**Background**

Builders of model cars, boats and small robots need a standard-size analog metal-gear servo. It turns a horn to the angle that a radio receiver commands. It has to fit the bays, horns and receivers that they already own. We plan to sell 100,000 a year.

**Goals**

- Follow the receiver's 50 Hz pulse, neutral at 1520 µs, over 180° of travel.
- On 6 V: at least 0.92 N m at stall (4.7 kg on a 20 mm horn) for moments, 0.3 N m sustained, and 460°/s unloaded.
- On 4.8 V: at least 0.85 N m at stall, and 60° in 0.15 s.
- Free play at the output of no more than 1.5°.
- An owner can reach and change the gears with a small screwdriver.

**Constraints**

- Bay: a plate with a 42 x 21 mm opening and four M3 screws on 49 x 9.5 mm. The tabs rest on the plate. There is 30 mm of room below its top face and 20 mm above.
- The output axis stands 10.1 mm from the middle of the screw pattern, towards the end where the lead leaves.
- Horns have the standard 25-tooth, 5.9 mm spline and an M3 screw.
- The lead is at least 240 mm long and ends in a three-way JR plug at 2.54 mm pitch, with supply in the middle. A 15 N tug on it must not reach the electrical joints.
- Draw at stall: no more than 15 W on 6 V.
- Mass: no more than 65 g with the lead.
- It works under a body shell or inside a hull, where it stays dry. No splash rating is needed.
- Works cost: no more than 7 euros.

---

## The 4.8 V rating sets the gear ratio

The two supply voltages ask for different things, and 4.8 V is the harder one. I start from a brushed 17 x 20 mm motor: 18,600 rpm at 0.14 A unloaded and 7.2 mN m at 2.6 A stalled, on 6 V. Its constant is 7.2 / (2.6 − 0.14) = 2.93 mN m/A. With lead and bridge, I take the circuit as 2.4 ohm.

- Stall on 4.8 V: 2.93 x (2.0 − 0.14) = 5.45 mN m. With a train efficiency of 0.74, an estimate, 0.85 N m needs at least 211:1.
- Speed on 4.8 V: (4.8 − 0.14 x 2.4) / 0.00293 = 1,524 rad/s, or 14,550 rpm. 60° in 0.15 s is 66.7 rpm, which allows at most 218:1.

The train is 217:1. On 6 V it then gives about 1.1 N m, so every piece is sized for that. On a 20 mm horn it is a side pull of 55 N.

## Fitting the train into 17.8 mm

The case is 40.5 x 20.2 mm with 1.2 mm walls, which leaves 17.8 mm inside.

| Choice | Taken | Alternative | Why it loses |
|---|---|---|---|
| Motor | upright, beside the output | lying down | needs an angle stage to reach the vertical output |
| Stages | four | three | 6.0:1 each; a 66-tooth wheel of module 0.3 is about 20 mm across |
| Module, first three stages | 0.3 | 0.4 | only 45 teeth fit on 9 mm centres, and the train drops to about 72:1 |
| Output bearings | ball | plain | (155 + 67) N x 0.15 x 3 mm = 0.10 N m lost; 4.8 V has about 0.02 to spare |
| Case | moulded plastic | milled aluminium | sheds heat better, but three milled pieces work against 7 euros |

A 15 mm wheel can move only 1.4 mm off the centre line, so all the axes stand in one row: motor at x = −10.1, centre pin at −1.1, output at 10.1. The train folds back and forth. The first and third clusters turn separately on the pin, and the second stands above the motor.

The motor pinion is then in the way of the second cluster's lower bearing. A 6.3 mm tower on the deck covers the pinion and carries that bearing. A window lets the first wheel in, and the second wheel is a bell that hangs over the tower.

## Teeth, from the output back

| Mesh | Teeth | Module | Force at 1.1 N m | Width in mesh | Wheel |
|---|---|---|---|---|---|
| Output | 15:41 | 0.4 | 1.1 / 8.2 mm = 134 N | 3.15 mm | stainless 420 |
| Third | 12:48 | 0.3 | 0.43 / 7.2 mm = 60 N | 2.2 mm | 42CrMo4 |
| Second | 11:49 | 0.3 | 0.116 / 7.35 mm = 16 N | 1.3 mm | brass |
| First | 11:49 | 0.3 | 0.028 / 7.35 mm = 4 N | 1.0 mm | brass |

Brass serves the first wheel, where the force is low; the second is drawn in brass too, but must become steel (see the weak spots). The cluster pinions are hardened steel, because their teeth meet more often than the wheels' teeth. Eleven teeth at 20° need a profile shift of 1 − 11/17.1 = 0.36 to escape undercut; they get 0.4, and the wheels the same amount negative.

The slow meshes have 0.04 mm of backlash, which is 0.28° at the output wheel. The fast ones can have 0.08 mm, because the later stages divide it down.

## Holding the pin and the output shaft

At stall the upper end of the 2 mm pin pushes with about 115 N. Directly in plastic that would be severe, so a 4.8 mm brass bush spreads it: 115 / (4.8 x 1.5) = 16 MPa on the ABS.

Two MR106 bearings stand 8.15 mm apart on the output. The worst case for the lower one is 110 N from the teeth plus 45 N from the horn, 155 N against a static rating of 218 N. The lower bearing is pressed on a hollow post of the deck and the upper one into the top case. The output gear slips over the lower one and through the upper one, so it lifts out by hand and no press force crosses the balls.

## Angle and end stops

The potentiometer sits under the deck in line with the output. Its shaft rises through the hollow post into a nylon key in the gear, so gear play does not come between sensor and horn.

A lug on the output gear meets two blocks in the top case at ±97°, 7° beyond the controlled travel and inside the sensor's 220°. The force is 1.1 / 6.3 mm = 175 N on 2.35 x 2.65 mm, or 28 MPa.

## Pieces and processes at 100,000 a year

| Pieces | Material | Process | What it asks of the shape |
|---|---|---|---|
| Top case, middle case, bottom cover | ABS | injection moulding | 0.5 to 1° of draft, cored bosses |
| Output gear | stainless 420 | metal injection moulding; bearing seats ground | spline, teeth and lug in one |
| Motor pinion, first and second wheels | brass C360; the second wheel must become hardened 42CrMo4 | turning, hobbing | teeth open at both ends |
| Third wheel, cluster pinions | 42CrMo4 | turning, hobbing, hardening | pinion teeth run on into a turned spigot |
| Pin and shaft bushes | brass C360 | turning | one open bore |
| Potentiometer key | PA6 | injection moulding | straight slot |
| Grommet | rubber | moulding | slot cored along the lead |
| Label | PET | die cutting | flat |
| Control board | FR4 | etched and reflowed | fits between ribs and cover posts |

Bought parts are the motor, potentiometer, ball bearings, needle-roller pin, screws, lead wire, plug and contacts.

## Board and lead

The 20.1 x 17.4 mm board lies beside the motor, just above the cover. The controller, 19 mm long and 8.3 mm tall, would cover almost half of it if laid flat, so it stands on edge and reaches into an arch in the partition. Two wires run to the motor and three to the potentiometer, the latter with a loop of slack so that the board can be drawn out. The three-core lead passes a rubber grommet that is trapped at the lower seam.

## Assembly and service

1. Press the bushes into the deck; fit the motor and potentiometer from below.
2. Turn the case upright. Slide the first cluster in sideways through the tower's window, then drop in the pin.
3. Fit the lower bearing, second cluster, output gear and third cluster; grease them.
4. Lower the top case, with its bushes and bearing already in.
5. Solder the wires; fit the board and grommet; trim neutral.
6. Close with the cover and four 2 x 30 screws from below, which reach 4.8 mm into the top case. Stick on the label.

For service, the same four screws free the top case. The third cluster, the output gear and the second cluster lift out in that order. The first, once its pin is drawn, has to rise 0.6 mm out of its nest and slide out under the lower bearing, which leaves 0.75 mm. Once past the bearing it rises 0.2 mm more, so that its spigot clears the deck. The motor pinion stays on its motor.

## Check against the brief

The model that follows still lacks the changes named below. The stall cut-off, the faster motor winding, the steel second wheel and the sum for the end stops hold up its release, and so does the buyer's answer on the motor pinion.

| Target | Verdict |
|---|---|
| 180°, 50 Hz, 1520 µs | stops leave 194°; position loop to be tested |
| 0.92 N m on 6 V | to be tested: 1.1 worked out; needs a train efficiency above 0.61, and somewhat more with the faster winding held to 15 W |
| 0.3 N m sustained | to be tested: about 0.8 A, 1.4 W of heat in the winding |
| 460°/s on 6 V | to be tested: about 510°/s worked out, without the train's own drag |
| 0.85 N m and 0.15 s on 4.8 V | torque to be tested: 0.87 N m, almost no margin; time likely missed: 0.149 s is without the train's own drag, for which 0.15 s leaves only about 0.01 A. The motor needs a faster winding, worked out from the measured drag, and the board must then hold the draw on 6 V to 15 W |
| Play of 1.5° | to be tested: 0.9° estimated |
| Gears changed with a screwdriver | met for the output gear and the second and third clusters, by four screws; to be tested for the first cluster, which passes under the lower bearing with 0.15 mm to spare; missed for the motor pinion, which is pressed on its shaft and shut in under the tower. To the buyer: may this pinion, which carries only 4 N, be left out? If not, it must come out from below with the motor as one spare, held by a soft pad on the cover's ribs instead of glue, and with plugged wires; room for the plug has still to be found |
| Bay | met: 40.5 x 20.2 mm in 42 x 21, 26.6 of 30 mm below the plate's top face and 17.2 of 20 mm above; slots for M3 on 49 x 9.5 mm; goes in tilted, lead end first |
| Output axis, spline, M3 horn screw | met: 10.1 mm from the middle, towards the lead; 25 teeth, 5.94 mm over the tips for the 5.9 mm standard; M3 thread 5.5 mm deep |
| Lead and plug | met: 265 mm for the 240 asked; three ways at 2.54 mm, red supply core in the middle |
| 15 N tug | to be tested: about 20 N estimated |
| 15 W | to be tested: 6 V x 2.5 A with the present winding, no margin; the faster one relies on the board's limit |
| 65 g | met: 56 to 58 g estimated; weigh the first samples |
| Dry place, no splash rating | met: the shaft and seams have no seals, and none are asked for |
| 7 euros | not costed: needs quotes at 100,000 a year, with the changes included; the moulded case, brushed iron-core motor, brass first wheel and one-piece output gear serve it |

I accept these weak spots, except the first three:

- Nothing limits a long stall, which overheats the motor and can cause burns or fire. The board must cut the current when it stays above what the sustained 0.3 N m draws with the new winding; the time allowed has to be found by heating tests in the closed case, and the parts take board room and money.
- There is no slip clutch, so running into the stop at full speed can bruise the plastic. The blow has to be worked out from the rotor's inertia; if it is too much for the ABS, the blocks need a larger face or a rubber buffer.
- The brass second wheel sees an estimated 810 MPa on its flanks at stall. C360 yields at about 310 MPa and starts to flow at a contact pressure of about 1.7 x 310 = 530 MPa, so the wheel must be made of hardened 42CrMo4, like the third, and its wear must be tested.
- The first pinion has only 0.38 mm of metal between its tooth roots and its bore.
- The moulds must be trimmed until the bearing and bush seats line up within 0.05 mm.
- The controller's pin order and surrounding values must be checked against its data sheet before boards are ordered.

design.py (build123d, millimetres) builds the pieces and their assembly, and ends with product, the parts list, where each made piece names the folder of its shop programs. Its other words: bodies: what moves as one, the first standing still; joins: how the copies of a body hold; joints: a tree, each at 0 in the pose drawn; couples: gears, screws, belts and cables; cables: drawn only; order: each copy with the way it comes from, and how far; show: about six seconds of the product at work; yearly: how many are made in a year; spec: the ratings, loads, sizes and flows of such a product; drives: what moves each axis; tools: tool points with their payload. Part 1 of 2:

FILE: design.py
"""Standard-size analog metal-gear servo: 25-tooth output, four spur stages, two ball bearings, 4.8 to 6 V."""

import math
from typing import NamedTuple

from build123d import *


# ---- Case. Its three mouldings are built where they stand, over the middle of the underside.
CASE_L, CASE_W, CORNER_R = 40.5, 20.2, 0.6
WALL = 1.2
DRAFT = 0.5
Z_LOW_SEAM, Z_TOP_SEAM, Z_SHOULDER, Z_BOSS, Z_PLATFORM = 5.2, 26.6, 36.2, 38.0, 38.7
RIM_W, RIM_H, RIM_PLAY, COVER_PLAY = 0.6, 0.5, 0.05, 0.1  # stepped rims that locate the mouldings
EDGE = 0.2
INSIDE_R = 0.35

# ---- Axes, along x. The moulds are trimmed until the seats on them stand within 0.05 of each other.
X_OUTPUT = 10.1
X_CENTRE = X_OUTPUT - 11.2  # pin of the first and third clusters
X_MOTOR = X_CENTRE - 9.0  # motor, and above it the second cluster

# ---- Top case
TOP_DRAFT = 0.75
LEDGE_W, LEDGE_H = 0.35, 0.25  # fine step round the shoulder
TAB_SPAN, TAB_T, TAB_R = 56.0, 2.5, 2.0
MOUNT_PITCH, MOUNT_HOLE, MOUNT_SLOT = (49.0, 9.5), (4.8, 3.9), 2.3  # standard-size servo bay
GUSSET_H, GUSSET_TIP = 2.0, 27.2
GUSSET_T = 1.0
EJECTOR_D, EJECTOR_X, EJECTOR_DEPTH = 2.7, 25.0, 0.1
PLATEAU_W, BOSS_R, BOSS_BLEND = 17.5, 9.9, 2.0
PLATEAU_ROOM_W = 15.6
PLATFORM_X0, PLATFORM_X1, BUMP_R = -14.7, -1.7, 2.4
BULGE_R, Z_BULGE = 6.9, 37.8
RING_D, Z_RING, STEP_D, Z_STEP, SHAFT_HOLE = 13.2, 39.2, 11.0, 39.5, 6.6
LABEL_X, LABEL_L, LABEL_W, LABEL_T, LABEL_R = -8.5, 10.2, 15.6, 0.15, 1.0
RECESS_L, RECESS_W, RECESS_DEPTH = 11.0, 16.0, 0.2
STOP_ANGLE, STOP_X0, STOP_CORE_W, STOP_CORE_AT = 97.0, 2.4, 3.2, (5.1, 7.2)

# ---- Case screws
SCREW_PITCH = (35.6, 15.3)
SCREW_D, SCREW_HEAD_D, SCREW_HEAD_H = 2.0, 3.5, 1.35
SCREW_L, SCREW_LEAD, SCREW_CLEAR, SCREW_PILOT, PILOT_DEPTH, SCREW_BOSS_R = 30.0, 0.6, 2.2, 1.55, 7.0, 2.05

# ---- Bottom cover
COVER_INSET, COVER_DRAFT, BEVEL_H, BEVEL_ANGLE = 0.05, 1.0, 2.4, 15.0
NOOK_R, NOOK_DEPTH = 2.6, 1.4  # corner recesses for the screw heads
DIMPLE_D, DIMPLE_DEPTH, PIP_D = 2.7, 0.35, 1.0
MOTOR_RIB_Y, MOTOR_RIB_L, MOTOR_RIB_GAP = 7.5, 3.4, 0.1

# ---- Middle case
Z_DECK, Z_NEST, NEST_PLAY = Z_TOP_SEAM, 25.7, 0.25  # the first wheel lies in a round nest of the deck
Z_UNDER_DECK, SPIGOT_W, LANE_W = Z_NEST - WALL, 1.0, 16.0
TOWER_D, TOWER_BORE, Z_TOWER_ROOM, Z_TOWER, WINDOW_X = 6.3, 4.55, 28.35, 30.75, 0.9
POST_D = 7.0  # foot of the hollow post that carries the lower bearing
MOTOR_PAD_W, PEG_D, PEG_H, PARTITION_T, PARTITION_FLAT, PARTITION_SWEEP = 9.0, 1.5, 0.9, 1.0, 4.0, 5.0
RIB_T, RIB_W = 1.0, 1.5

# ---- Centre pin and bushes
PIN_D, PIN_L, PIN_POCKET_D, PIN_POCKET_H = 2.0, 13.8, 2.4, 0.35
PIN_BORE, PIN_BUSH_SEAT, PIN_BUSH_L, PIN_BOSS_D = PIN_D + 0.01, 4.8, 1.8, 7.8  # at stall the upper seat bears 16 MPa
SHAFT_BORE, SHAFT_BUSH_SEAT, SHAFT_BUSH_L, SHAFT_BOSS_D = 2.0, 3.6, 1.6, 6.0  # for the second cluster's journals
JOURNAL_D, JOURNAL_L = SHAFT_BORE - 0.02, 1.5
BUSH_PROUD, CLUSTER_FLOAT = 0.1, 0.2
END_PLAY, LEAD_IN, LEAD_IN_L, PRESS, LIGHT_PRESS = 0.05, 0.1, 0.2, 0.03, 0.01

# ---- Tooth form
PRESSURE_ANGLE = 20.0


class Gear(NamedTuple):
    """Involute teeth as the hob leaves them."""

    module: float
    teeth: int
    shift: float
    backlash: float = 0.02  # its share of the mesh's

    @property
    def tip_d(self):
        return self.module * (self.teeth + 2 + 2 * self.shift)

    @property
    def root_d(self):
        return self.module * (self.teeth - 2.5 + 2 * self.shift)


# ---- Gear train, 217 : 1. The motor is wound for the lowest supply, 4.8 V, where it gives 0.15 s per 60 deg and 0.85 N m
# The two fast meshes have 0.08 of backlash and the two slow ones 0.04; with all fits the output has 0.9 deg of play.
PINION, WHEEL = Gear(0.3, 11, 0.4), Gear(0.3, 49, -0.4, backlash=0.06)
SECOND_PINION, THIRD_WHEEL = Gear(0.3, 12, 0.3), Gear(0.3, 48, -0.3)
FINAL_PINION, OUTPUT_WHEEL = Gear(0.4, 15, 0.25), Gear(0.4, 41, -0.25)
MOTOR_PINION_L, WHEEL_1_T, WHEEL_2_T, WHEEL_3_T = 1.8, 1.0, 1.3, 2.2
MOTOR_PINION_BORE, WHEEL_1_BORE, WHEEL_2_BORE, WHEEL_3_BORE = 1.5, 3.5, 3.5, 6.2
BELL_D, BELL_BORE, BELL_ROOF = 9.8, 7.4, 1.3  # tall hub of the second wheel
SPIGOT_PROUD, SPIGOT_PRESS = 0.2, 0.03  # a pinion's end is its cluster's thrust face
PINION_1_BORE, PINION_3_BORE = PIN_D + 0.03, PIN_D + 0.02  # pressing the wheel on closes them by 0.01 and 0.005
WHEEL_ROOM = 0.3  # between tooth tips and the case
# Both stacks are drawn resting on their lower bushes. With either one risen by its float, the wheels still pass at 0.3.
WHEEL_GAP = 0.5
Z_MOTOR_PINION, Z_WHEEL_1, Z_WHEEL_3 = 25.4, Z_NEST + BUSH_PROUD + SPIGOT_PROUD, 32.85
Z_WHEEL_2 = Z_WHEEL_1 + WHEEL_1_T + WHEEL_GAP
BELL_H = Z_TOWER + BUSH_PROUD + SPIGOT_PROUD + BELL_ROOF - Z_WHEEL_2
PINION_1_FACE, PINION_2_FACE = WHEEL_2_T + 2 * WHEEL_GAP, 3.1
PINION_3_FACE = Z_WHEEL_3 - Z_WHEEL_1 - WHEEL_1_T - PINION_1_FACE
# Where the four bushes end in their seats
Z_DECK_BUSH, Z_TOWER_BUSH = Z_NEST + BUSH_PROUD - PIN_BUSH_L, Z_TOWER + BUSH_PROUD - SHAFT_BUSH_L
Z_TOP_PIN_BUSH = Z_WHEEL_3 + WHEEL_3_T + SPIGOT_PROUD + CLUSTER_FLOAT + PIN_BUSH_L
Z_TOP_SHAFT_BUSH = Z_WHEEL_2 + BELL_H + PINION_2_FACE + CLUSTER_FLOAT + SHAFT_BUSH_L

# ---- Output gear. The spline is the 25-tooth, 5.9 mm servo standard, parallel from end to end, with an M3 horn screw.
SPLINE_TEETH, SPLINE_D, SPLINE_ROOT_D, SPLINE_LAND, SPLINE_CHAMFER = 25, 5.94, 5.4, 0.14, 0.6
Z_SPLINE, Z_TIP = 38.7, 43.8
HORN_THREAD, HORN_THREAD_L, HORN_DRILL, HORN_DRILL_L, HORN_SINK = 3.0, 5.5, 2.5, 7.3, 0.25
Z_OUTPUT_WHEEL, OUTPUT_WHEEL_T, HUB_D = 27.75, 4.7, 6.9
LUG_W, LUG_REACH, Z_LUG = 2.0, 7.45, 35.5  # at stall the stop lug bears on its block with 28 MPa
KEY_L, KEY_W, KEY_H = 5.2, 3.2, 3.0
KEY_SQUEEZE = 0.1  # across its flats, which also closes its slot on the potentiometer's shaft

# ---- Two open MR106 ball bearings
# Each is pressed by the ring that sits in plastic. The output gear slips into and onto the other rings, so no press goes through the balls.
BEARING_BORE, BEARING_D, BEARING_W, BEARING_SLIP = 6.0, 10.0, 2.5, 0.01
Z_UPPER_BEARING, Z_LOWER_BEARING = 35.9, Z_OUTPUT_WHEEL
OUTPUT_FLOAT = 0.2  # under the upper bearing, so that the case screws never load the balls
RELIEF_H, RELIEF_LAND, BEARING_BOSS_D = 0.15, 0.5, 12.6  # a shoulder touches one ring only
UPPER_SEAT_D, UPPER_JOURNAL_D = BEARING_D - PRESS, BEARING_BORE - BEARING_SLIP
LOWER_SEAT_D, LOWER_JOURNAL_D = BEARING_D + BEARING_SLIP, BEARING_BORE + LIGHT_PRESS
Z_KEY = Z_LOWER_BEARING + BEARING_W + 2 * RELIEF_H

# ---- Motor
MOTOR_D, MOTOR_L, MOTOR_BOSS_D, MOTOR_BOSS_H, MOTOR_SHAFT_D, MOTOR_PLAY = 17.0, 20.0, 6.5, 1.6, 1.5, 0.05
MOTOR_HOLE_D, MOTOR_HOLE_X, REAR_BOSS_D, TERMINAL_Y, TERMINAL_W, TERMINAL_L = 1.6, 5.0, 5.0, 4.5, 1.6, 1.4
MOTOR_END_T, MAGNET_BORE, ARMATURE_D, ARMATURE_L, ARMATURE_DOWN, COMMUTATOR_D = 1.0, 12.0, 11.4, 12.0, 2.5, 4.0
MOTOR_ROOM_L, SHAFT_PLAY, KNURL_RISE, Z_MOTOR = MOTOR_L - 3 * MOTOR_END_T, 0.04, 0.1, 22.9

# ---- Potentiometer
POT_D, POT_FLATS, POT_H, POT_PLATE_T, POT_PILOT_D, POT_PILOT_H = 11.6, 9.7, 4.0, 1.0, 4.0, 1.0
POT_SHAFT_D, POT_SHAFT_FLATS, POT_SHAFT_HOLE = 2.8, 1.4, 3.0
POT_SCREW_Y, POT_SCREW_D, POT_SCREW_L, POT_SCREW_PILOT, POT_BOSS_D = 6.7, 1.7, 5.0, 1.3, 3.4
POT_LUG_X, POT_LUG_Y, POT_LUG_L, POT_LUG_W, TAG_T = 2.8, (4.2, 2.6, 1.0), 1.8, 1.0, 0.3
WIPER_D, WIPER_H, Z_WIPER, POT_SCREW_HEAD = 7.6, 1.5, -3.0, (3.2, 1.2)
Z_POT_PLATE = Z_UNDER_DECK - POT_H - POT_PLATE_T

# ---- Board
BOARD_X0, BOARD_X1, BOARD_W, BOARD_T, BOARD_R, BOARD_NOTCH_R, Z_BOARD = -1.3, 18.8, 17.4, 0.8, 0.5, 2.3, 8.6
BOARD_POST_X, BOARD_POST_Y, BOARD_POST_D = (1.0, 13.0), 7.7, 1.8
LEAD_PADS, MOTOR_PAD_X, MOTOR_PAD_Y, POT_PAD_X = [(12.75, 3.3), (12.75, 1.3), (10.0, -6.6)], 0.25, (1.5, 5.8), 17.2
CHIP_X, CHIP_Y, CHIP_L, CHIP_W, CHIP_H, CHIP_ROOM = 8.7, -2.0, 19.0, 2.8, 8.3, 0.6  # the controller stands on edge
SLACK_X, SLACK_R = 5.0, 1.9  # loop of the potentiometer's wires

# ---- Grommet and lead
Z_LEAD, CORE_D = 4.2, 1.3
FLANGE_W, FLANGE_H, FLANGE_T = 8.0, 4.4, 1.5
SLEEVE_W, SLEEVE_H, SLEEVE_L, SLEEVE_TAPER = 6.2, 3.4, 3.9, 5.0
NECK_W, NECK_H, COLLAR_W, COLLAR_H, COLLAR_T = 5.8, 3.4, 7.6, 4.2, 1.0
NOTCH_H, LEAD_WAY = 3.0, 1.0  # the notch squeezes the neck and the way grips the lead
GRIP_X, GRIP_L, GRIP_H = (-1.8, -0.6, 0.6), 0.7, 0.12  # ribs in the way, which bite into the insulation
# The 265 mm lead lies coiled behind the case and ends in a JR plug, three ways at 2.54 mm
# Each stretch of the coil: a straight, a bend's radius, its quarter turns (+ to the left), and whether it hangs in the air
COIL = [(7.0, 5.5, 1, True), (29.0, 5.5, 1, True), (16.5, 8.75, 2, False), (21.5, 11.0, 2, False), (20.5, 13.0, 2, False), (24.0, 5.5, -2, False)]
PLUG_L, PLUG_W, PLUG_T, PLUG_PITCH, PLUG_BEVEL, PLUG_X, PLUG_Y = 14.0, 7.9, 2.6, 2.54, 0.6, 35.9, 7.5
CONTACT_W, CONTACT_L, CONTACT_X, CRIMP_L, SOCKET_L, HEADER_PIN, PIN_WAY = 1.7, 10.0, 3.0, 3.0, 6.0, 0.64, 1.0
LANCE_L, LANCE_W, LANCE_H, LATCH_X, LATCH_L, LATCH_W = 2.0, 0.8, 0.35, 5.8, 2.5, 1.4

ON_BASE = (Align.CENTER, Align.CENTER, Align.MIN)
HANGING = (Align.CENTER, Align.CENTER, Align.MAX)
CORNERS = [(1, 1), (-1, 1), (-1, -1), (1, -1)]
SCREW_PLACES = [(i * SCREW_PITCH[0] / 2, j * SCREW_PITCH[1] / 2) for i, j in CORNERS]


def level(z):
    return Plane.XY.offset(z)


def outline(z, inset=0.0, radius=CORNER_R):
    """The plan of the case at height z, set in all round."""
    with BuildSketch(level(z)) as plan:
        RectangleRounded(CASE_L - 2 * inset, CASE_W - 2 * inset, radius)
    return plan.sketch


def corners(z, radius):
    """A round of that radius about each case screw, run out into its corner."""
    reach = 4.0
    with BuildSketch(level(z)) as plan:
        with Locations([(i * (SCREW_PITCH[0] / 2 + reach - radius), j * (SCREW_PITCH[1] / 2 + reach - radius)) for i, j in CORNERS]):
            RectangleRounded(2 * reach, 2 * reach, radius)
    return plan.sketch


def drafted(plan, z, angle):
    """A level sketch drawn up or down to z, narrowing by the draft angle."""
    start = plan.faces()[0].center().Z
    neutral = Plane((0, 0, start), z_dir=(0, 0, z - start))
    prisms = [extrude(face, abs(z - start), dir=neutral.z_dir, mode=Mode.PRIVATE).solid() for face in plan.faces()]
    return [prism.draft(prism.faces().filter_by(Plane.XY, reverse=True), neutral, angle) for prism in prisms]


def taper_pin(tip_d, length):
    """A drafted post, or the hole that a drafted pin leaves, from its root at z = 0 up to its tip."""
    return Solid.make_cone(tip_d / 2 + length * math.tan(math.radians(DRAFT)), tip_d / 2, length)


def tooth_form(gear, z):
    """The section of a gear at height z, with a tooth on +x."""
    angle = math.radians(PRESSURE_ANGLE)
    pitch_r, root_r, tip_r = gear.module * gear.teeth / 2, gear.root_d / 2, gear.tip_d / 2
    base_r = pitch_r * math.cos(angle)
    thickness = gear.module * (math.pi / 2 + 2 * gear.shift * math.tan(angle)) - gear.backlash

    def half_width(r):
        roll = math.acos(min(base_r / r, 1))
        return thickness / (2 * pitch_r) + math.tan(angle) - angle - math.tan(roll) + roll

    def point(r, a):
        return r * math.cos(a), r * math.sin(a)

    radii, step = (root_r, (root_r + tip_r) / 2, tip_r), 2 * math.pi / gear.teeth
    with BuildSketch(level(z)) as form:
        with BuildLine():
            for k in range(gear.teeth):
                rise = [point(r, k * step - half_width(r)) for r in radii]
                fall = [point(r, k * step + half_width(r)) for r in reversed(radii)]
                ThreePointArc(*rise)
                ThreePointArc(rise[-1], point(tip_r, k * step), fall[0])
                ThreePointArc(*fall)
                ThreePointArc(fall[-1], point(root_r, (k + 0.5) * step), point(root_r, (k + 1) * step - half_width(root_r)))
        make_face()
    return form.sketch


def half_section(*points):
    """The half section of a round piece, from (diameter, z) points."""
    with BuildSketch(Plane.XZ) as section:
        with BuildLine():
            Polyline([(d / 2, z) for d, z in points], close=True)
        make_face()
    return section.sketch


# ---------------------------------------------------------------- case


def stop_blocks(z_ceiling):
    """Two buttresses between bearing boss, third wheel and side wall, each with a face for the output gear's lug."""
    with BuildSketch(level(z_ceiling)) as plan:
        with Locations(Location((X_OUTPUT, 0), STOP_ANGLE)):
            with Locations((0, LUG_W / 2)):
                Rectangle(CASE_W, CASE_W, align=(Align.MIN, Align.MIN))
        with Locations((STOP_X0, 0)):
            Rectangle(X_OUTPUT - STOP_X0, CASE_W / 2, align=(Align.MIN, Align.MIN), mode=Mode.INTERSECT)
        with Locations((X_OUTPUT, 0)):
            Circle(BEARING_D / 2 + LEAD_IN, mode=Mode.SUBTRACT)
        with Locations((X_CENTRE, 0)):
            Circle(THIRD_WHEEL.tip_d / 2 + WHEEL_ROOM, mode=Mode.SUBTRACT)
        with Locations(STOP_CORE_AT):
            RectangleRounded(STOP_CORE_W, CASE_W / 2, CORNER_R, align=(Align.CENTER, Align.MIN), mode=Mode.SUBTRACT)
    with BuildPart() as blocks:
        add(drafted(plan.sketch, Z_WHEEL_3, DRAFT))
        mirror(about=Plane.XZ)
    return blocks.part


def top_case_room():
    """The gear room of the top case, with its bosses, seats and stops."""
    z_shoulder, z_ceiling = Z_SHOULDER - WALL, Z_BOSS - WALL
    z_seat = Z_UPPER_BEARING + BEARING_W
    with BuildPart() as room:
        extrude(outline(Z_TOP_SEAM, WALL), z_shoulder - Z_TOP_SEAM, taper=TOP_DRAFT)
        with BuildSketch(level(z_shoulder)):
            with Locations((PLATFORM_X0 + WALL, 0)):
                Rectangle(X_OUTPUT - PLATFORM_X0 - WALL, PLATEAU_ROOM_W, align=(Align.MIN, Align.CENTER))
            with Locations((X_OUTPUT, 0)):
                Circle(BOSS_R - WALL)
            with Locations((X_MOTOR, 0)):
                Circle(BULGE_R - WALL)
        extrude(amount=z_ceiling - z_shoulder)
        with Locations((LABEL_X, 0, z_ceiling)):
            Box(RECESS_L - WALL, PLATEAU_ROOM_W, Z_PLATFORM - Z_BOSS - RECESS_DEPTH, align=ON_BASE)
        fillet(room.edges().group_by(Axis.Z)[-1], INSIDE_R)
        # screw bosses
        add(drafted(corners(z_shoulder, SCREW_BOSS_R + RIM_PLAY), Z_TOP_SEAM, DRAFT), mode=Mode.SUBTRACT)
        with Locations([(x, y, Z_TOP_SEAM) for x, y in SCREW_PLACES]):
            add(taper_pin(SCREW_PILOT, PILOT_DEPTH))
            Cone(SCREW_D / 2, SCREW_PILOT / 2, 2 * EDGE, align=ON_BASE)
        # bearing boss and stop blocks
        with Locations((X_OUTPUT, 0, Z_UPPER_BEARING)):
            Cylinder(BEARING_BOSS_D / 2, Z_BOSS - Z_UPPER_BEARING, align=ON_BASE, mode=Mode.SUBTRACT)
        add(stop_blocks(z_ceiling), mode=Mode.SUBTRACT)
        with Locations((X_OUTPUT, 0, Z_UPPER_BEARING)):
            Cone(UPPER_SEAT_D / 2 + LEAD_IN, UPPER_SEAT_D / 2, LEAD_IN_L, align=ON_BASE)
            Cylinder(UPPER_SEAT_D / 2, BEARING_W, align=ON_BASE)
        with Locations((X_OUTPUT, 0, z_seat)):
            Cylinder(BEARING_D / 2 - RELIEF_LAND, RELIEF_H, align=ON_BASE)
            Cylinder(SHAFT_HOLE / 2, Z_STEP - z_seat, align=ON_BASE)
        # bush seats, and the pocket for the centre pin's end
        for x, z_floor, length, seat, boss in ((X_CENTRE, Z_TOP_PIN_BUSH, PIN_BUSH_L, PIN_BUSH_SEAT, PIN_BOSS_D),
                                               (X_MOTOR, Z_TOP_SHAFT_BUSH, SHAFT_BUSH_L, SHAFT_BUSH_SEAT, SHAFT_BOSS_D)):
            with Locations((x, 0, z_floor - length + BUSH_PROUD)):
                Cylinder(boss / 2, length + EDGE, align=ON_BASE, mode=Mode.SUBTRACT)
                Cylinder(seat / 2, length - BUSH_PROUD, align=ON_BASE)
                Cone(seat / 2 + LEAD_IN, seat / 2, LEAD_IN_L, align=ON_BASE)
        with Locations((X_CENTRE, 0, Z_TOP_PIN_BUSH)):
            Cylinder(PIN_POCKET_D / 2, PIN_POCKET_H, align=ON_BASE)
        # ejector pads under the tabs
        with Locations([(side * EJECTOR_X, 0, Z_TOP_SEAM) for side in (1, -1)]):
            Cylinder(EJECTOR_D / 2, EJECTOR_DEPTH, align=ON_BASE)
    return room.part


def make_top_case():
    z_tab, z_foot = Z_TOP_SEAM + TAB_T, Z_SHOULDER - 2 * EDGE
    with BuildPart() as case:
        extrude(outline(Z_TOP_SEAM), Z_SHOULDER - LEDGE_H - Z_TOP_SEAM, taper=TOP_DRAFT)
        lean = (Z_SHOULDER - Z_TOP_SEAM) * math.tan(math.radians(TOP_DRAFT))
        extrude(outline(Z_SHOULDER - LEDGE_H, lean + LEDGE_W, EDGE), LEDGE_H)
        # mounting tabs
        with BuildSketch(level(Z_TOP_SEAM)):
            RectangleRounded(TAB_SPAN, CASE_W, TAB_R)
        extrude(amount=TAB_T, taper=TOP_DRAFT)
        with BuildSketch(level(Z_TOP_SEAM)):
            with GridLocations(*MOUNT_PITCH, 2, 2):
                SlotOverall(*MOUNT_HOLE)
            with GridLocations(TAB_SPAN, MOUNT_PITCH[1], 2, 2):
                Rectangle(TAB_SPAN - MOUNT_PITCH[0], MOUNT_SLOT)
        extrude(amount=TAB_T, mode=Mode.SUBTRACT)
        with BuildSketch(Plane.XZ):
            root = CASE_L / 2 - EDGE
            Polygon((-GUSSET_TIP, z_tab), (GUSSET_TIP, z_tab), (root, z_tab + GUSSET_H), (-root, z_tab + GUSSET_H), align=None)
        extrude(amount=GUSSET_T / 2, both=True)
        # round boss, and the plateau that blends into it
        with BuildSketch(level(z_foot)) as plateau:
            with Locations((X_MOTOR, 0)):
                Rectangle(X_OUTPUT - X_MOTOR, PLATEAU_W, align=(Align.MIN, Align.CENTER))
            with Locations((X_OUTPUT, 0)):
                Circle(BOSS_R)
            fillet(plateau.vertices().filter_by_position(Axis.X, X_CENTRE, X_OUTPUT), BOSS_BLEND)
        extrude(amount=Z_BOSS - z_foot)
        fillet(case.edges().group_by(Axis.Z)[-1].filter_by(lambda e: e.center().X > X_MOTOR + EDGE), EDGE)
        # label platform, with the bump over the centre pin and the bulge beyond it
        with BuildSketch(level(z_foot)):
            with Locations((PLATFORM_X0, 0)):
                RectangleRounded(PLATFORM_X1 - PLATFORM_X0, PLATEAU_W, EDGE, align=(Align.MIN, Align.CENTER))
            with Locations((X_CENTRE, 0)):
                Circle(BUMP_R)
        extrude(amount=Z_PLATFORM - z_foot)
        with BuildSketch(level(Z_PLATFORM)):
            with Locations((LABEL_X + (RECESS_L - LABEL_L) / 4, 0)):
                RectangleRounded(RECESS_L, RECESS_W, EDGE)
        extrude(amount=-RECESS_DEPTH, mode=Mode.SUBTRACT)
        with BuildPart() as bulge:
            with Locations((X_MOTOR, 0, z_foot)):
                Cylinder(BULGE_R, Z_BULGE - z_foot, align=ON_BASE)
            fillet(bulge.edges().group_by(Axis.Z)[-1], EDGE)
        # stepped ring round the shaft
        for diameter, z in ((RING_D, Z_RING), (STEP_D, Z_STEP)):
            with Locations((X_OUTPUT, 0, Z_BOSS)):
                Cylinder(diameter / 2, z - Z_BOSS, align=ON_BASE)
            fillet(case.edges().group_by(Axis.Z)[-1], EDGE)
        add(top_case_room(), mode=Mode.SUBTRACT)
    return case.part


def middle_case_room():
    """The motor pocket and the board room, with all that opens downward."""
    z_ledge, pocket_r = Z_BOARD + BOARD_T, MOTOR_D / 2 + MOTOR_PLAY
    x_partition = X_MOTOR + pocket_r + PARTITION_T + EDGE
    seat_r, z_seat = (MOTOR_BOSS_D - LIGHT_PRESS) / 2, Z_MOTOR + MOTOR_BOSS_H + EDGE
    with BuildPart() as room:
        extrude(outline(Z_LOW_SEAM, WALL), Z_UNDER_DECK - Z_LOW_SEAM, taper=DRAFT)
        fillet(room.edges().group_by(Axis.Z)[-1], INSIDE_R)
        add(drafted(corners(Z_UNDER_DECK, SCREW_BOSS_R + EDGE), Z_LOW_SEAM, DRAFT), mode=Mode.SUBTRACT)
        # partition, hollowed to the motor's can
        with BuildPart(mode=Mode.SUBTRACT):
            with BuildSketch(level(Z_UNDER_DECK), mode=Mode.PRIVATE) as partition:
                edge = [(x_partition, PARTITION_FLAT), (x_partition - PARTITION_SWEEP, CASE_W / 2), (X_MOTOR + 2 * WALL, CASE_W / 2)]
                Polygon(*[(x, -y) for x, y in reversed(edge)], *edge, align=None)
            add(drafted(partition.sketch, z_ledge, DRAFT))
            with Locations((X_MOTOR, 0, z_ledge)):
                depth = Z_UNDER_DECK - z_ledge
                Cone(pocket_r + depth * math.tan(math.radians(DRAFT)), pocket_r, depth, align=ON_BASE, mode=Mode.SUBTRACT)
        # ribs that the board lies against
        with BuildSketch(level(Z_UNDER_DECK), mode=Mode.PRIVATE) as ribs:
            with Locations([(x, side * (CASE_W / 2 - WALL)) for x in BOARD_POST_X for side in (1, -1)]):
                Rectangle(RIB_T + EDGE, 2 * RIB_W)
        add(drafted(ribs.sketch, z_ledge, DRAFT), mode=Mode.SUBTRACT)
        # arch in the partition for the controller
        with BuildSketch(level(z_ledge)):
            with Locations((x_partition, CHIP_Y)):
                Rectangle(4 * PARTITION_T, CHIP_W + 2 * CHIP_ROOM)
        extrude(amount=CHIP_H + CHIP_ROOM, taper=DRAFT)
        # pad for the motor's face and under the deck bush, with the peg that keeps the can from turning
        with BuildSketch(level(Z_MOTOR)):
            with Locations(((X_MOTOR + X_CENTRE) / 2, 0)):
                SlotCenterToCenter(X_CENTRE - X_MOTOR, MOTOR_PAD_W)
        extrude(amount=Z_UNDER_DECK - Z_MOTOR, mode=Mode.SUBTRACT)
        with Locations((X_MOTOR + MOTOR_HOLE_X, 0, Z_MOTOR)):
            Cone(PEG_D / 2 - LEAD_IN, PEG_D / 2, PEG_H, align=HANGING, mode=Mode.SUBTRACT)
        # closed seat that centres the motor's boss
        with Locations((X_MOTOR, 0, Z_MOTOR)):
            Cylinder(seat_r, z_seat - Z_MOTOR, align=ON_BASE)
            Cone(seat_r + LEAD_IN, seat_r, LEAD_IN_L, align=ON_BASE)
        # pinion room in the tower, and its window for the first wheel
        with BuildSketch(level(z_seat)):
            with Locations((X_MOTOR, 0)):
                Circle(seat_r)
            with Locations((X_MOTOR + WINDOW_X, 0)):
                Rectangle(TOWER_D, 2 * TOWER_D, align=(Align.MIN, Align.CENTER), mode=Mode.INTERSECT)
            with Locations((X_MOTOR, 0)):
                Circle(TOWER_BORE / 2)
        extrude(amount=Z_TOWER_ROOM - z_seat, taper=DRAFT)
        # potentiometer: two screw bosses, the pilot's seat and the shaft's way
        with BuildSketch(level(Z_UNDER_DECK), mode=Mode.PRIVATE) as bosses:
            with Locations([(X_OUTPUT, side * (POT_SCREW_Y + WALL)) for side in (1, -1)]):
                SlotCenterToCenter(2 * WALL, POT_BOSS_D, rotation=90)
        add(drafted(bosses.sketch, Z_UNDER_DECK - POT_H, DRAFT), mode=Mode.SUBTRACT)
        with Locations([(X_OUTPUT, side * POT_SCREW_Y, Z_UNDER_DECK - POT_H) for side in (1, -1)]):
            add(taper_pin(POT_SCREW_PILOT, POT_H + 0.6))
            Cone(POT_SCREW_D / 2, POT_SCREW_PILOT / 2, 2 * EDGE, align=ON_BASE)
        with Locations((X_OUTPUT, 0, Z_UNDER_DECK)):
            add(taper_pin(POT_PILOT_D + 2 * MOTOR_PLAY, POT_PILOT_H + LEAD_IN))
            add(taper_pin(POT_SHAFT_HOLE, Z_LOWER_BEARING + BEARING_W - EDGE - Z_UNDER_DECK))
        # screw ways, the step for the cover's rim, and the grommet's notch
        with Locations([(x, y, Z_LOW_SEAM) for x, y in SCREW_PLACES]):
            add(taper_pin(SCREW_CLEAR, (Z_TOP_SEAM - Z_LOW_SEAM) / 2))
        extrude(outline(Z_LOW_SEAM, RIM_W), RIM_H)
        with Locations((CASE_L / 2, 0, Z_LOW_SEAM)):
            Box(2 * WALL, NECK_W, Z_LEAD + NOTCH_H / 2 - Z_LOW_SEAM, align=ON_BASE)
    return room.part


def make_middle_case():
    z_post = Z_LOWER_BEARING + BEARING_W - EDGE
    with BuildPart() as case:
        extrude(outline(Z_LOW_SEAM), Z_TOP_SEAM - Z_LOW_SEAM, taper=DRAFT)
        # spigot for the top case and foot of the bearing's post; the first wheel slides in along a lane between them
        with BuildPart():
            extrude(outline(Z_DECK, WALL + RIM_PLAY), RIM_H)
            extrude(outline(Z_DECK, WALL + RIM_PLAY + SPIGOT_W), RIM_H, mode=Mode.SUBTRACT)
            extrude(corners(Z_DECK, SCREW_BOSS_R + RIM_PLAY), RIM_H, mode=Mode.SUBTRACT)
            with Locations((X_OUTPUT, 0, Z_DECK)):
                add(taper_pin(POST_D, Z_LOWER_BEARING - Z_DECK))
            with Locations((X_CENTRE, 0, Z_DECK)):
                Box(LANE_W, CASE_W, Z_LOWER_BEARING - Z_DECK, align=ON_BASE, mode=Mode.SUBTRACT)
        with Locations((X_OUTPUT, 0, Z_DECK)):
            Cylinder(LOWER_JOURNAL_D / 2, z_post - Z_DECK, align=ON_BASE)
        chamfer(case.edges().group_by(Axis.Z)[-1], EDGE)
        # nest that centres the first wheel under its pin, and the tower over the motor pinion
        with Locations((X_CENTRE, 0, Z_DECK)):
            Hole(WHEEL.tip_d / 2 + NEST_PLAY, Z_DECK - Z_NEST)
        with Locations((X_MOTOR, 0, Z_NEST)):
            add(taper_pin(TOWER_D, Z_TOWER - Z_NEST))
        chamfer(case.edges().group_by(Axis.Z)[-1], EDGE)
        # bush seats, and the pocket for the centre pin's end
        for x, z_mouth, z_floor, seat in ((X_CENTRE, Z_NEST, Z_DECK_BUSH, PIN_BUSH_SEAT), (X_MOTOR, Z_TOWER, Z_TOWER_BUSH, SHAFT_BUSH_SEAT)):
            with Locations((x, 0, z_mouth)):
                Hole(seat / 2, z_mouth - z_floor)
                Cone(seat / 2, seat / 2 + LEAD_IN, LEAD_IN_L, align=HANGING, mode=Mode.SUBTRACT)
        with Locations((X_CENTRE, 0, Z_DECK_BUSH)):
            Hole(PIN_POCKET_D / 2, PIN_POCKET_H)
        # each screw way is cored from both ends
        with Locations([(x, y, Z_TOP_SEAM) for x, y in SCREW_PLACES]):
            add(taper_pin(SCREW_CLEAR, (Z_TOP_SEAM - Z_LOW_SEAM) / 2), rotation=(180, 0, 0), mode=Mode.SUBTRACT)
        add(middle_case_room(), mode=Mode.SUBTRACT)
    return case.part


def bottom_cover_room():
    """The hollow of the cover, with the screw ways and the grommet's notch."""
    z_rim = Z_LOW_SEAM + RIM_H
    with BuildPart() as room:
        add(drafted(outline(z_rim, WALL + COVER_INSET), WALL, COVER_DRAFT))
        fillet(room.edges().group_by(Axis.Z)[0], INSIDE_R)
        extrude(corners(0, NOOK_R + 1.0), NOOK_DEPTH + WALL, mode=Mode.SUBTRACT)
        add(drafted(corners(WALL, SCREW_BOSS_R), z_rim, DRAFT), mode=Mode.SUBTRACT)
        with Locations([(x, y, z_rim) for x, y in SCREW_PLACES]):
            add(taper_pin(SCREW_CLEAR, z_rim - NOOK_DEPTH), rotation=(180, 0, 0))
        with Locations((CASE_L / 2 - WALL / 2, 0, Z_LEAD - NOTCH_H / 2)):
            Box(2 * WALL, NECK_W, z_rim - Z_LEAD + NOTCH_H / 2, align=ON_BASE)
        with Locations((0, 0, WALL)):
            Cone(DIMPLE_D / 2 + WALL, DIMPLE_D / 2, DIMPLE_DEPTH, align=ON_BASE, mode=Mode.SUBTRACT)
    return room.part


def make_bottom_cover():
    with BuildPart() as cover:
        add(drafted(outline(Z_LOW_SEAM, COVER_INSET, CORNER_R + EDGE), BEVEL_H, COVER_DRAFT))
        add(drafted(cover.faces().sort_by(Axis.Z)[0], 0, BEVEL_ANGLE))
        extrude(corners(0, NOOK_R), NOOK_DEPTH, mode=Mode.SUBTRACT)
        # dimple, with its pip below the surface
        Cylinder(DIMPLE_D / 2, DIMPLE_DEPTH, align=ON_BASE, mode=Mode.SUBTRACT)
        with Locations((0, 0, DIMPLE_DEPTH)):
            Cylinder(PIP_D / 2, EDGE, align=HANGING)
        extrude(outline(Z_LOW_SEAM, RIM_W + COVER_PLAY), RIM_H)
        add(bottom_cover_room(), mode=Mode.SUBTRACT)
        # posts that hold the board up
        with BuildSketch(level(WALL)):
            with Locations([(x, side * BOARD_POST_Y) for x in BOARD_POST_X for side in (1, -1)]):
                SlotOverall(BOARD_POST_D + EDGE, RIB_T + EDGE, rotation=90)
        extrude(amount=Z_BOARD - WALL, taper=DRAFT)
        with Locations([(x, side * (BOARD_POST_Y + BOARD_POST_D / 2), WALL) for x in BOARD_POST_X for side in (1, -1)]):
            Box(RIB_T - LEAD_IN, RIB_T + EDGE, Z_LOW_SEAM - WALL - EDGE, align=ON_BASE)
        # ribs that keep the motor up in its seat
        with Locations([(X_MOTOR, side * MOTOR_RIB_Y, WALL) for side in (1, -1)]):
            Box(RIB_T, MOTOR_RIB_L, Z_MOTOR - MOTOR_L - MOTOR_RIB_GAP - WALL, align=ON_BASE)
    return cover.part


def make_label():
    with BuildPart() as label:
        with BuildSketch():
            RectangleRounded(LABEL_L, LABEL_W, LABEL_R)
        extrude(amount=LABEL_T)
    return label.part


def lead_way(x0, x1):
    """The grommet's slot for the three cores, narrowed by its ribs."""
    with BuildPart() as way:
        with BuildSketch(Plane.YZ.offset(x0)):
            SlotOverall(3 * CORE_D, LEAD_WAY)
        extrude(amount=x1 - x0)
        with BuildSketch(Plane.XZ):
            with Locations([(x, LEAD_WAY / 2) for x in GRIP_X]):
                Trapezoid(GRIP_L, GRIP_H, 35, align=(Align.CENTER, Align.MIN), rotation=180)
            mirror(about=Plane.XZ)
        extrude(amount=NECK_W / 2, both=True, mode=Mode.SUBTRACT)
    return way.part


def make_grommet():
    """The lead runs along x; x = 0 is the outside of the case."""
    with BuildPart() as grommet:
        with BuildSketch(Plane.YZ):
            RectangleRounded(FLANGE_W, FLANGE_H, 2 * EDGE)
        extrude(amount=FLANGE_T)
        fillet(grommet.edges().group_by(Axis.X)[-1], 1.5 * EDGE)
        with BuildSketch(Plane.YZ.offset(FLANGE_T)):
            RectangleRounded(SLEEVE_W, SLEEVE_H, 1.0)
        extrude(amount=SLEEVE_L, taper=SLEEVE_TAPER)
        # neck in the notch, and collar behind the wall
        neck_l = WALL + COVER_INSET + RIM_PLAY
        with BuildSketch(Plane.YZ):
            RectangleRounded(NECK_W, NECK_H, EDGE)
        extrude(amount=-neck_l)
        with BuildSketch(Plane.YZ.offset(-neck_l)):
            RectangleRounded(COLLAR_W, COLLAR_H, 2 * EDGE)
        extrude(amount=-COLLAR_T)
        add(lead_way(-neck_l - COLLAR_T, FLANGE_T + SLEEVE_L), mode=Mode.SUBTRACT)
    return grommet.part


# ---------------------------------------------------------------- gear train


def plain_gear(gear, width, bore):
    with BuildPart() as wheel:
        extrude(tooth_form(gear, 0), width)
        Cylinder(bore / 2, width, align=ON_BASE, mode=Mode.SUBTRACT)
        Cone(bore / 2 + LEAD_IN, bore / 2, LEAD_IN, align=ON_BASE, mode=Mode.SUBTRACT)
    return wheel.part


def spigot_pinion(gear, face, wheel_bore, wheel_width):
    """Teeth above z = 0; below it they are turned down to a serrated spigot, which is pressed into the wheel."""
    spigot_d, spigot_l = wheel_bore + SPIGOT_PRESS, wheel_width + SPIGOT_PROUD
    with BuildPart() as pinion:
        extrude(tooth_form(gear, -spigot_l), spigot_l + face)
        revolve(half_section(
            (spigot_d - 2 * LEAD_IN, -spigot_l), (2 * gear.tip_d, -spigot_l), (2 * gear.tip_d, 0),
            (spigot_d, 0), (spigot_d, 2 * LEAD_IN - spigot_l)), mode=Mode.SUBTRACT)
    return pinion.part


def bored_pinion(gear, face, wheel_bore, wheel_width, bore):
    """Runs on the centre pin, which enters at the end of its teeth."""
    with BuildPart() as pinion:
        add(spigot_pinion(gear, face, wheel_bore, wheel_width))
        with Locations((0, 0, face)):
            CounterSinkHole(bore / 2, bore / 2 + LEAD_IN, counter_sink_angle=90)
    return pinion.part


def make_motor_pinion():
    return plain_gear(PINION, MOTOR_PINION_L, MOTOR_PINION_BORE)


def make_first_wheel():
    return plain_gear(WHEEL, WHEEL_1_T, WHEEL_1_BORE)


def make_first_pinion():
    return bored_pinion(PINION, PINION_1_FACE, WHEEL_1_BORE, WHEEL_1_T, PINION_1_BORE)


def make_second_wheel():
    """A bell that hangs over the deck's tower and lifts its pinion to the third wheel."""
    with BuildPart() as wheel:
        extrude(tooth_form(WHEEL, 0), WHEEL_2_T)
        Cylinder(BELL_D / 2, BELL_H, align=ON_BASE)
        chamfer(wheel.edges().group_by(Axis.Z)[-1], EDGE)
        Cylinder(BELL_BORE / 2, BELL_H - BELL_ROOF, align=ON_BASE, mode=Mode.SUBTRACT)
        with Locations((0, 0, BELL_H)):
            CounterSinkHole(WHEEL_2_BORE / 2, WHEEL_2_BORE / 2 + LEAD_IN, counter_sink_angle=90)
    return wheel.part


def make_second_pinion():
    """Cut on its own shaft, whose journals stand on either side of its teeth."""
    spigot_l = BELL_ROOF + SPIGOT_PROUD
    with BuildPart() as pinion:
        add(spigot_pinion(SECOND_PINION, PINION_2_FACE, WHEEL_2_BORE, BELL_ROOF))
        with Locations((0, 0, -spigot_l - JOURNAL_L)):
            Cylinder(JOURNAL_D / 2, spigot_l + PINION_2_FACE + 2 * JOURNAL_L, align=ON_BASE)
        ends = pinion.edges().group_by(Axis.Z)
        chamfer(ends[0] + ends[-1], EDGE)
    return pinion.part


def make_third_wheel():
    return plain_gear(THIRD_WHEEL, WHEEL_3_T, WHEEL_3_BORE)


def make_third_pinion():
    return bored_pinion(FINAL_PINION, PINION_3_FACE, WHEEL_3_BORE, WHEEL_3_T, PINION_3_BORE)


def spline():
    """Straight-sided serrations with a chamfered tip."""
    pitch = 360 / SPLINE_TEETH
    tip, root = (math.degrees(SPLINE_LAND / d) for d in (SPLINE_D, SPLINE_ROOT_D))
    tooth = [(SPLINE_ROOT_D, root - pitch / 2), (SPLINE_D, -tip), (SPLINE_D, tip), (SPLINE_ROOT_D, pitch / 2 - root)]
    with BuildSketch(level(Z_SPLINE)) as section:
        Polygon(*[Vector(d / 2, 0).rotate(Axis.Z, k * pitch + angle) for k in range(SPLINE_TEETH) for d, angle in tooth], align=None)
    with BuildPart() as shaft:
        extrude(section.sketch, Z_TIP - Z_SPLINE)
        revolve(half_section(
            (0, Z_SPLINE), (SPLINE_D + EDGE, Z_SPLINE), (SPLINE_D + EDGE, Z_TIP - SPLINE_CHAMFER - EDGE / 2),
            (SPLINE_D - 2 * SPLINE_CHAMFER, Z_TIP), (0, Z_TIP)), mode=Mode.INTERSECT)
    return shaft.part

def output_hollow(seat_d):
    """The recess of the lower bearing and the key's slot above it."""
    with BuildPart() as hollow:
        with Locations((0, 0, Z_LOWER_BEARING)):
            Cone(LOWER_SEAT_D / 2 + 2 * EDGE, seat_d / 2, LOWER_SEAT_D / 2 + 2 * EDGE - seat_d / 2, align=ON_BASE)
            Cylinder(seat_d / 2, BEARING_W, align=ON_BASE)
            Cylinder(BEARING_D / 2 - RELIEF_LAND, BEARING_W + RELIEF_H, align=ON_BASE)
        with BuildSketch(level(Z_LOWER_BEARING)):
            SlotOverall(KEY_L, KEY_W)
        extrude(amount=Z_KEY + KEY_H - Z_LOWER_BEARING)
    return hollow.part


def output_body(journal_d):
    """Wheel, hub, stop lug, journal and spline, before any hole."""
    z_wheel_top, z_shoulder, z_journal_top = Z_OUTPUT_WHEEL + OUTPUT_WHEEL_T, Z_UPPER_BEARING - OUTPUT_FLOAT, Z_UPPER_BEARING + BEARING_W
    with BuildPart() as body:
        extrude(tooth_form(OUTPUT_WHEEL, Z_OUTPUT_WHEEL), OUTPUT_WHEEL_T)
        revolve(half_section(
            (0, z_wheel_top), (HUB_D, z_wheel_top), (HUB_D, z_shoulder), (journal_d, z_shoulder),
            (journal_d, z_journal_top), (SPLINE_D + LIGHT_PRESS, Z_SPLINE), (0, Z_SPLINE)))
        with Locations((0, 0, z_wheel_top)):
            Box(LUG_REACH, LUG_W, Z_LUG - z_wheel_top, align=(Align.MIN, Align.CENTER, Align.MIN))
        add(spline())
    return body.part


def make_output_gear():
    """Wheel, bearing seats and splined shaft in one; z is the height in the servo."""
    with BuildPart() as gear:
        add(output_body(UPPER_JOURNAL_D))
        add(output_hollow(LOWER_SEAT_D), mode=Mode.SUBTRACT)
        # tapped hole for the horn screw
        with Locations((0, 0, Z_TIP)):
            CounterSinkHole(HORN_THREAD / 2, HORN_THREAD / 2 + HORN_SINK, HORN_THREAD_L, 90)
            Hole(HORN_DRILL / 2, HORN_DRILL_L)
    return gear.part


def make_potentiometer_key():
    with BuildPart() as key:
        with BuildSketch():
            SlotOverall(KEY_L + PRESS, KEY_W + KEY_SQUEEZE)
        extrude(amount=KEY_H)
        chamfer(key.edges().group_by(Axis.Z)[-1], EDGE)
        Box(POT_SHAFT_D + LEAD_IN, POT_SHAFT_FLATS, KEY_H, align=ON_BASE, mode=Mode.SUBTRACT)
        chamfer(key.faces().sort_by(Axis.Z)[0].inner_wires()[0].edges(), EDGE)
    return key.part


def bush(seat_d, length, bore):
    """The end at z = 0 goes in first. The knurled outside is drawn plain"""
    with BuildPart() as sleeve:
        Cylinder((seat_d + PRESS) / 2, length, align=ON_BASE)
        chamfer(sleeve.edges().group_by(Axis.Z)[0], LEAD_IN)
        with Locations((0, 0, length)):
            CounterSinkHole(bore / 2, bore / 2 + LEAD_IN, counter_sink_angle=90)
    return sleeve.part


def make_pin_bush():
    return bush(PIN_BUSH_SEAT, PIN_BUSH_L, PIN_BORE)


def make_shaft_bush():
    return bush(SHAFT_BUSH_SEAT, SHAFT_BUSH_L, SHAFT_BORE)


def make_control_board():
    """The bare board, built over the middle of the case."""
    with BuildPart() as board:
        with BuildSketch():
            with Locations((BOARD_X0, 0)):
                RectangleRounded(BOARD_X1 - BOARD_X0, BOARD_W, BOARD_R, align=(Align.MIN, Align.CENTER))
            add(corners(0, BOARD_NOTCH_R), mode=Mode.SUBTRACT)
        extrude(amount=BOARD_T)
    return board.part


# ---------------------------------------------------------------- bought parts


def make_centre_pin():
    with BuildPart() as pin:
        Cylinder(PIN_D / 2, PIN_L, align=ON_BASE)
        fillet(pin.edges().filter_by(GeomType.CIRCLE), 1.5 * EDGE)
    return pin.part


def bearing_ring(outer):
    bore, outside, width = BEARING_BORE, BEARING_D, BEARING_W
    land, split = outside - (outside - bore) / 4, bore + (outside - bore) / 3
    with BuildPart() as ring:
        if outer:
            revolve(half_section((split, EDGE), (land, EDGE), (land, 0), (outside, 0), (outside, width), (land, width), (land, width - EDGE), (split, width - EDGE)))
        else:
            revolve(half_section((bore, 0), (split, 0), (split, width), (bore, width)))
    return ring.part


def make_upper_bearing_inner():
    return bearing_ring(outer=False)


def make_upper_bearing_outer():
    return bearing_ring(outer=True)


def make_lower_bearing_inner():
    return bearing_ring(outer=False)


def make_lower_bearing_outer():
    return bearing_ring(outer=True)


def make_motor_can():
    """The front face lies on z = 0."""
    with BuildPart() as can:
        Cylinder(MOTOR_D / 2, MOTOR_L, align=HANGING)
        fillet(can.edges().group_by(Axis.Z)[-1], 0.7)
        Cylinder(MOTOR_BOSS_D / 2, MOTOR_BOSS_H, align=ON_BASE)
        chamfer(can.edges().group_by(Axis.Z)[-1], 1.5 * EDGE)
        with Locations((0, 0, -MOTOR_L)):
            Cylinder(REAR_BOSS_D / 2, MOTOR_END_T, align=HANGING)
            with Locations((0, TERMINAL_Y), (0, -TERMINAL_Y)):
                Box(TERMINAL_W, TAG_T, TERMINAL_L, align=HANGING)
            Cylinder((MOTOR_SHAFT_D + SHAFT_PLAY) / 2, MOTOR_L + MOTOR_BOSS_H, align=ON_BASE, mode=Mode.SUBTRACT)
        with Locations((0, 0, -MOTOR_END_T)):
            Cylinder(MAGNET_BORE / 2, MOTOR_ROOM_L, align=HANGING, mode=Mode.SUBTRACT)
        with Locations((MOTOR_HOLE_X, 0), (-MOTOR_HOLE_X, 0)):
            Hole(MOTOR_HOLE_D / 2, MOTOR_END_T)
    return can.part


def make_motor_rotor():
    with BuildPart() as rotor:
        with Locations((0, 0, END_PLAY - MOTOR_L)):
            Cylinder(MOTOR_SHAFT_D / 2, MOTOR_L + Z_MOTOR_PINION + MOTOR_PINION_L - Z_MOTOR - END_PLAY, align=ON_BASE)
        with Locations((0, 0, Z_MOTOR_PINION - Z_MOTOR)):
            Cylinder((MOTOR_SHAFT_D + KNURL_RISE) / 2, MOTOR_PINION_L, align=ON_BASE)  # the knurl, drawn plain
        chamfer(rotor.edges().group_by(Axis.Z)[-1], LEAD_IN)
        with Locations((0, 0, -MOTOR_END_T - END_PLAY)):
            Cylinder(COMMUTATOR_D / 2, MOTOR_ROOM_L - 2 * END_PLAY, align=HANGING)
        with Locations((0, 0, -ARMATURE_DOWN)):
            Cylinder(ARMATURE_D / 2, ARMATURE_L, align=HANGING)
    return rotor.part


def make_potentiometer_body():
    """The face that lies under the deck is z = 0."""
    with BuildPart() as body:
        with BuildSketch():
            Circle(POT_D / 2)
            Rectangle(POT_D + 1, POT_FLATS, mode=Mode.INTERSECT)
        extrude(amount=-POT_H)
        Cylinder(POT_PILOT_D / 2, POT_PILOT_H, align=ON_BASE)
        chamfer(body.edges().group_by(Axis.Z)[-1], EDGE)
        with BuildSketch(level(-POT_H)):
            Circle(POT_D / 2)
            SlotCenterToCenter(2 * POT_SCREW_Y, POT_BOSS_D, rotation=90)
            with Locations((0, POT_SCREW_Y), (0, -POT_SCREW_Y)):
                Circle(POT_SCREW_D / 2 + LEAD_IN, mode=Mode.SUBTRACT)
        extrude(amount=-POT_PLATE_T)
        with Locations([(POT_LUG_X, y, -POT_H - POT_PLATE_T) for y in POT_LUG_Y]):
            Box(TAG_T, POT_LUG_W, POT_LUG_L, align=HANGING)
        with Locations((0, 0, Z_WIPER)):
            Cylinder((POT_SHAFT_D + SHAFT_PLAY) / 2, POT_PILOT_H - Z_WIPER, align=ON_BASE, mode=Mode.SUBTRACT)
            Cylinder(WIPER_D / 2 + EDGE, WIPER_H, align=ON_BASE, mode=Mode.SUBTRACT)
    return body.part


def make_potentiometer_shaft():
    z_flats, z_end = Z_KEY - 2 * EDGE - Z_UNDER_DECK, Z_KEY + KEY_H - EDGE - Z_UNDER_DECK
    with BuildPart() as shaft:
        with Locations((0, 0, Z_WIPER + END_PLAY)):
            Cylinder(WIPER_D / 2, WIPER_H - 2 * END_PLAY, align=ON_BASE)
            Cylinder(POT_SHAFT_D / 2, z_end - Z_WIPER - END_PLAY, align=ON_BASE)
        chamfer(shaft.edges().group_by(Axis.Z)[-1], EDGE)
        with Locations([(0, side * (POT_SHAFT_FLATS + POT_SHAFT_D) / 2, z_flats) for side in (1, -1)]):
            Box(POT_SHAFT_D + 1, POT_SHAFT_D, z_end, align=ON_BASE, mode=Mode.SUBTRACT)
    return shaft.part


def pan_screw(diameter, length, head_d, head_h):
    """A cross-recessed pan-head screw for plastics."""
    with BuildPart() as screw:
        Cylinder(head_d / 2, head_h, align=ON_BASE)
        fillet(screw.edges().group_by(Axis.Z)[-1], head_h / 2)
        Cylinder(diameter / 2, length, align=HANGING)
        chamfer(screw.edges().group_by(Axis.Z)[0], diameter / 6)
        for plane in (Plane.XZ, Plane.YZ):
            with BuildSketch(plane):
                with Locations((0, head_h)):
                    Trapezoid(0.68 * head_d, 0.8 * head_h, 52, align=(Align.CENTER, Align.MIN), rotation=180)
            extrude(amount=diameter / 7, both=True, mode=Mode.SUBTRACT)
        with Locations((0, 0, head_h)):
            Cone(diameter / 6, head_d / 4.5, 0.8 * head_h, align=HANGING, mode=Mode.SUBTRACT)
    return screw.part


def make_case_screw():
    return pan_screw(SCREW_D, SCREW_L, SCREW_HEAD_D, SCREW_HEAD_H)


def make_potentiometer_screw():
    return pan_screw(POT_SCREW_D, POT_SCREW_L, *POT_SCREW_HEAD)


def make_plug_housing():
    """The wires enter at x = 0; the bevels key it in the receiver."""
    ways = [k * PLUG_PITCH for k in (-1, 0, 1)]
    with BuildPart() as housing:
        Box(PLUG_L, PLUG_W, PLUG_T, align=(Align.MIN, Align.CENTER, Align.CENTER))
        chamfer(housing.edges().filter_by(Axis.X).group_by(Axis.Z)[0], PLUG_BEVEL)
        with Locations([(0, y, 0) for y in ways]):
            Box(CONTACT_X + CONTACT_L, CONTACT_W, CONTACT_W, align=(Align.MIN, Align.CENTER, Align.CENTER), mode=Mode.SUBTRACT)
            Box(PLUG_L, PIN_WAY, PIN_WAY, align=(Align.MIN, Align.CENTER, Align.CENTER), mode=Mode.SUBTRACT)
        with Locations([(LATCH_X + LATCH_L / 2, y, 0) for y in ways]):
            Box(LATCH_L, LATCH_W, PLUG_T, align=ON_BASE, mode=Mode.SUBTRACT)  # latch windows
    return housing.part


def make_plug_contact():
    with BuildPart() as contact:
        Box(CONTACT_L, CONTACT_W, CONTACT_W, align=(Align.MIN, Align.CENTER, Align.CENTER))
        with Locations((CONTACT_L, 0, 0)):
            Box(SOCKET_L, HEADER_PIN, HEADER_PIN, align=(Align.MAX, Align.CENTER, Align.CENTER), mode=Mode.SUBTRACT)
        Cylinder(CORE_D / 2, CRIMP_L, rotation=(0, 90, 0), align=ON_BASE, mode=Mode.SUBTRACT)
        # lance that springs into the housing's window
        with BuildSketch(Plane.XZ):
            with Locations((LATCH_X - CONTACT_X + END_PLAY, CONTACT_W / 2)):
                Polygon((0, 0), (LANCE_L, 0), (0, LANCE_H), align=None)
        extrude(amount=LANCE_W / 2, both=True)
    return contact.part


# ---------------------------------------------------------------- wiring

FORWARD, BACK, UP, DOWN = (1, 0, 0), (-1, 0, 0), (0, 0, 1), (0, 0, -1)


def wire(diameter, colour, points):
    return {"d": diameter, "finish": f"{colour} plastic", "through": [["case", list(at), list(way)] for at, way in points]}


def lead_core(k, colour):
    """From its pad through the grommet and round the coil to its contact; k is its place across the lead."""
    at, way = Vector(CASE_L / 2 + FLANGE_T + SLEEVE_L, k * CORE_D, Z_LEAD), Vector(FORWARD)
    points = [((*LEAD_PADS[1 - k], Z_BOARD), DOWN), ((CASE_L / 2 - 2 * WALL, at.Y, at.Z), way), (at, way)]
    for straight, radius, quarters, hangs in COIL:
        at += way * straight
        at.Z = Z_LEAD if hangs else CORE_D / 2
        points.append((at, way))
        side = math.copysign(1, quarters)
        for _ in range(abs(quarters)):
            turned = Vector(-side * way.Y, side * way.X)
            at, way = at + (way + turned) * (radius - side * k * CORE_D), turned
            points.append((at, way))
    points += [((x, PLUG_Y - k * PLUG_PITCH, PLUG_T / 2), BACK) for x in (PLUG_X, PLUG_X - CONTACT_X - 2.5)]
    return wire(CORE_D, colour, points)


def motor_wire(side, y_pad, colour):
    """Out from under the can, across to its pad if that lies on the other side, and up."""
    y, z, radius = side * TERMINAL_Y, Z_MOTOR - MOTOR_L - TERMINAL_L + 0.6, 3.0
    points = [((X_MOTOR + TERMINAL_W / 2, y, z), FORWARD), ((MOTOR_PAD_X - radius, y, z), FORWARD)]
    if y_pad - y >= 2 * radius:
        points += [((MOTOR_PAD_X, y + radius, z), (0, 1, 0)), ((MOTOR_PAD_X, y_pad, z + radius), UP)]
    return wire(1.0, colour, [*points, ((MOTOR_PAD_X, y_pad, Z_BOARD), UP)])


def potentiometer_wire(y, colour):
    """With a loop of slack, so that the board can be drawn out of the case."""
    x, z = X_OUTPUT + POT_LUG_X, Z_POT_PLATE - POT_LUG_L
    return wire(0.6, colour, [
        ((x, y, z), DOWN), ((x - SLACK_R, y, z - SLACK_R), BACK), ((SLACK_X, y, z - SLACK_R), BACK), ((SLACK_X - SLACK_R, y, z - 2 * SLACK_R), DOWN),
        ((SLACK_X, y, z - 3 * SLACK_R), FORWARD), ((POT_PAD_X - SLACK_R, y, z - 3 * SLACK_R), FORWARD), ((POT_PAD_X, y, Z_BOARD + BOARD_T), DOWN)])


if __name__ == "__main__":
    pin_bush, shaft_bush = make_pin_bush(), make_shaft_bush()
    case_screw, pot_screw, contact = make_case_screw(), make_potentiometer_screw(), make_plug_contact()
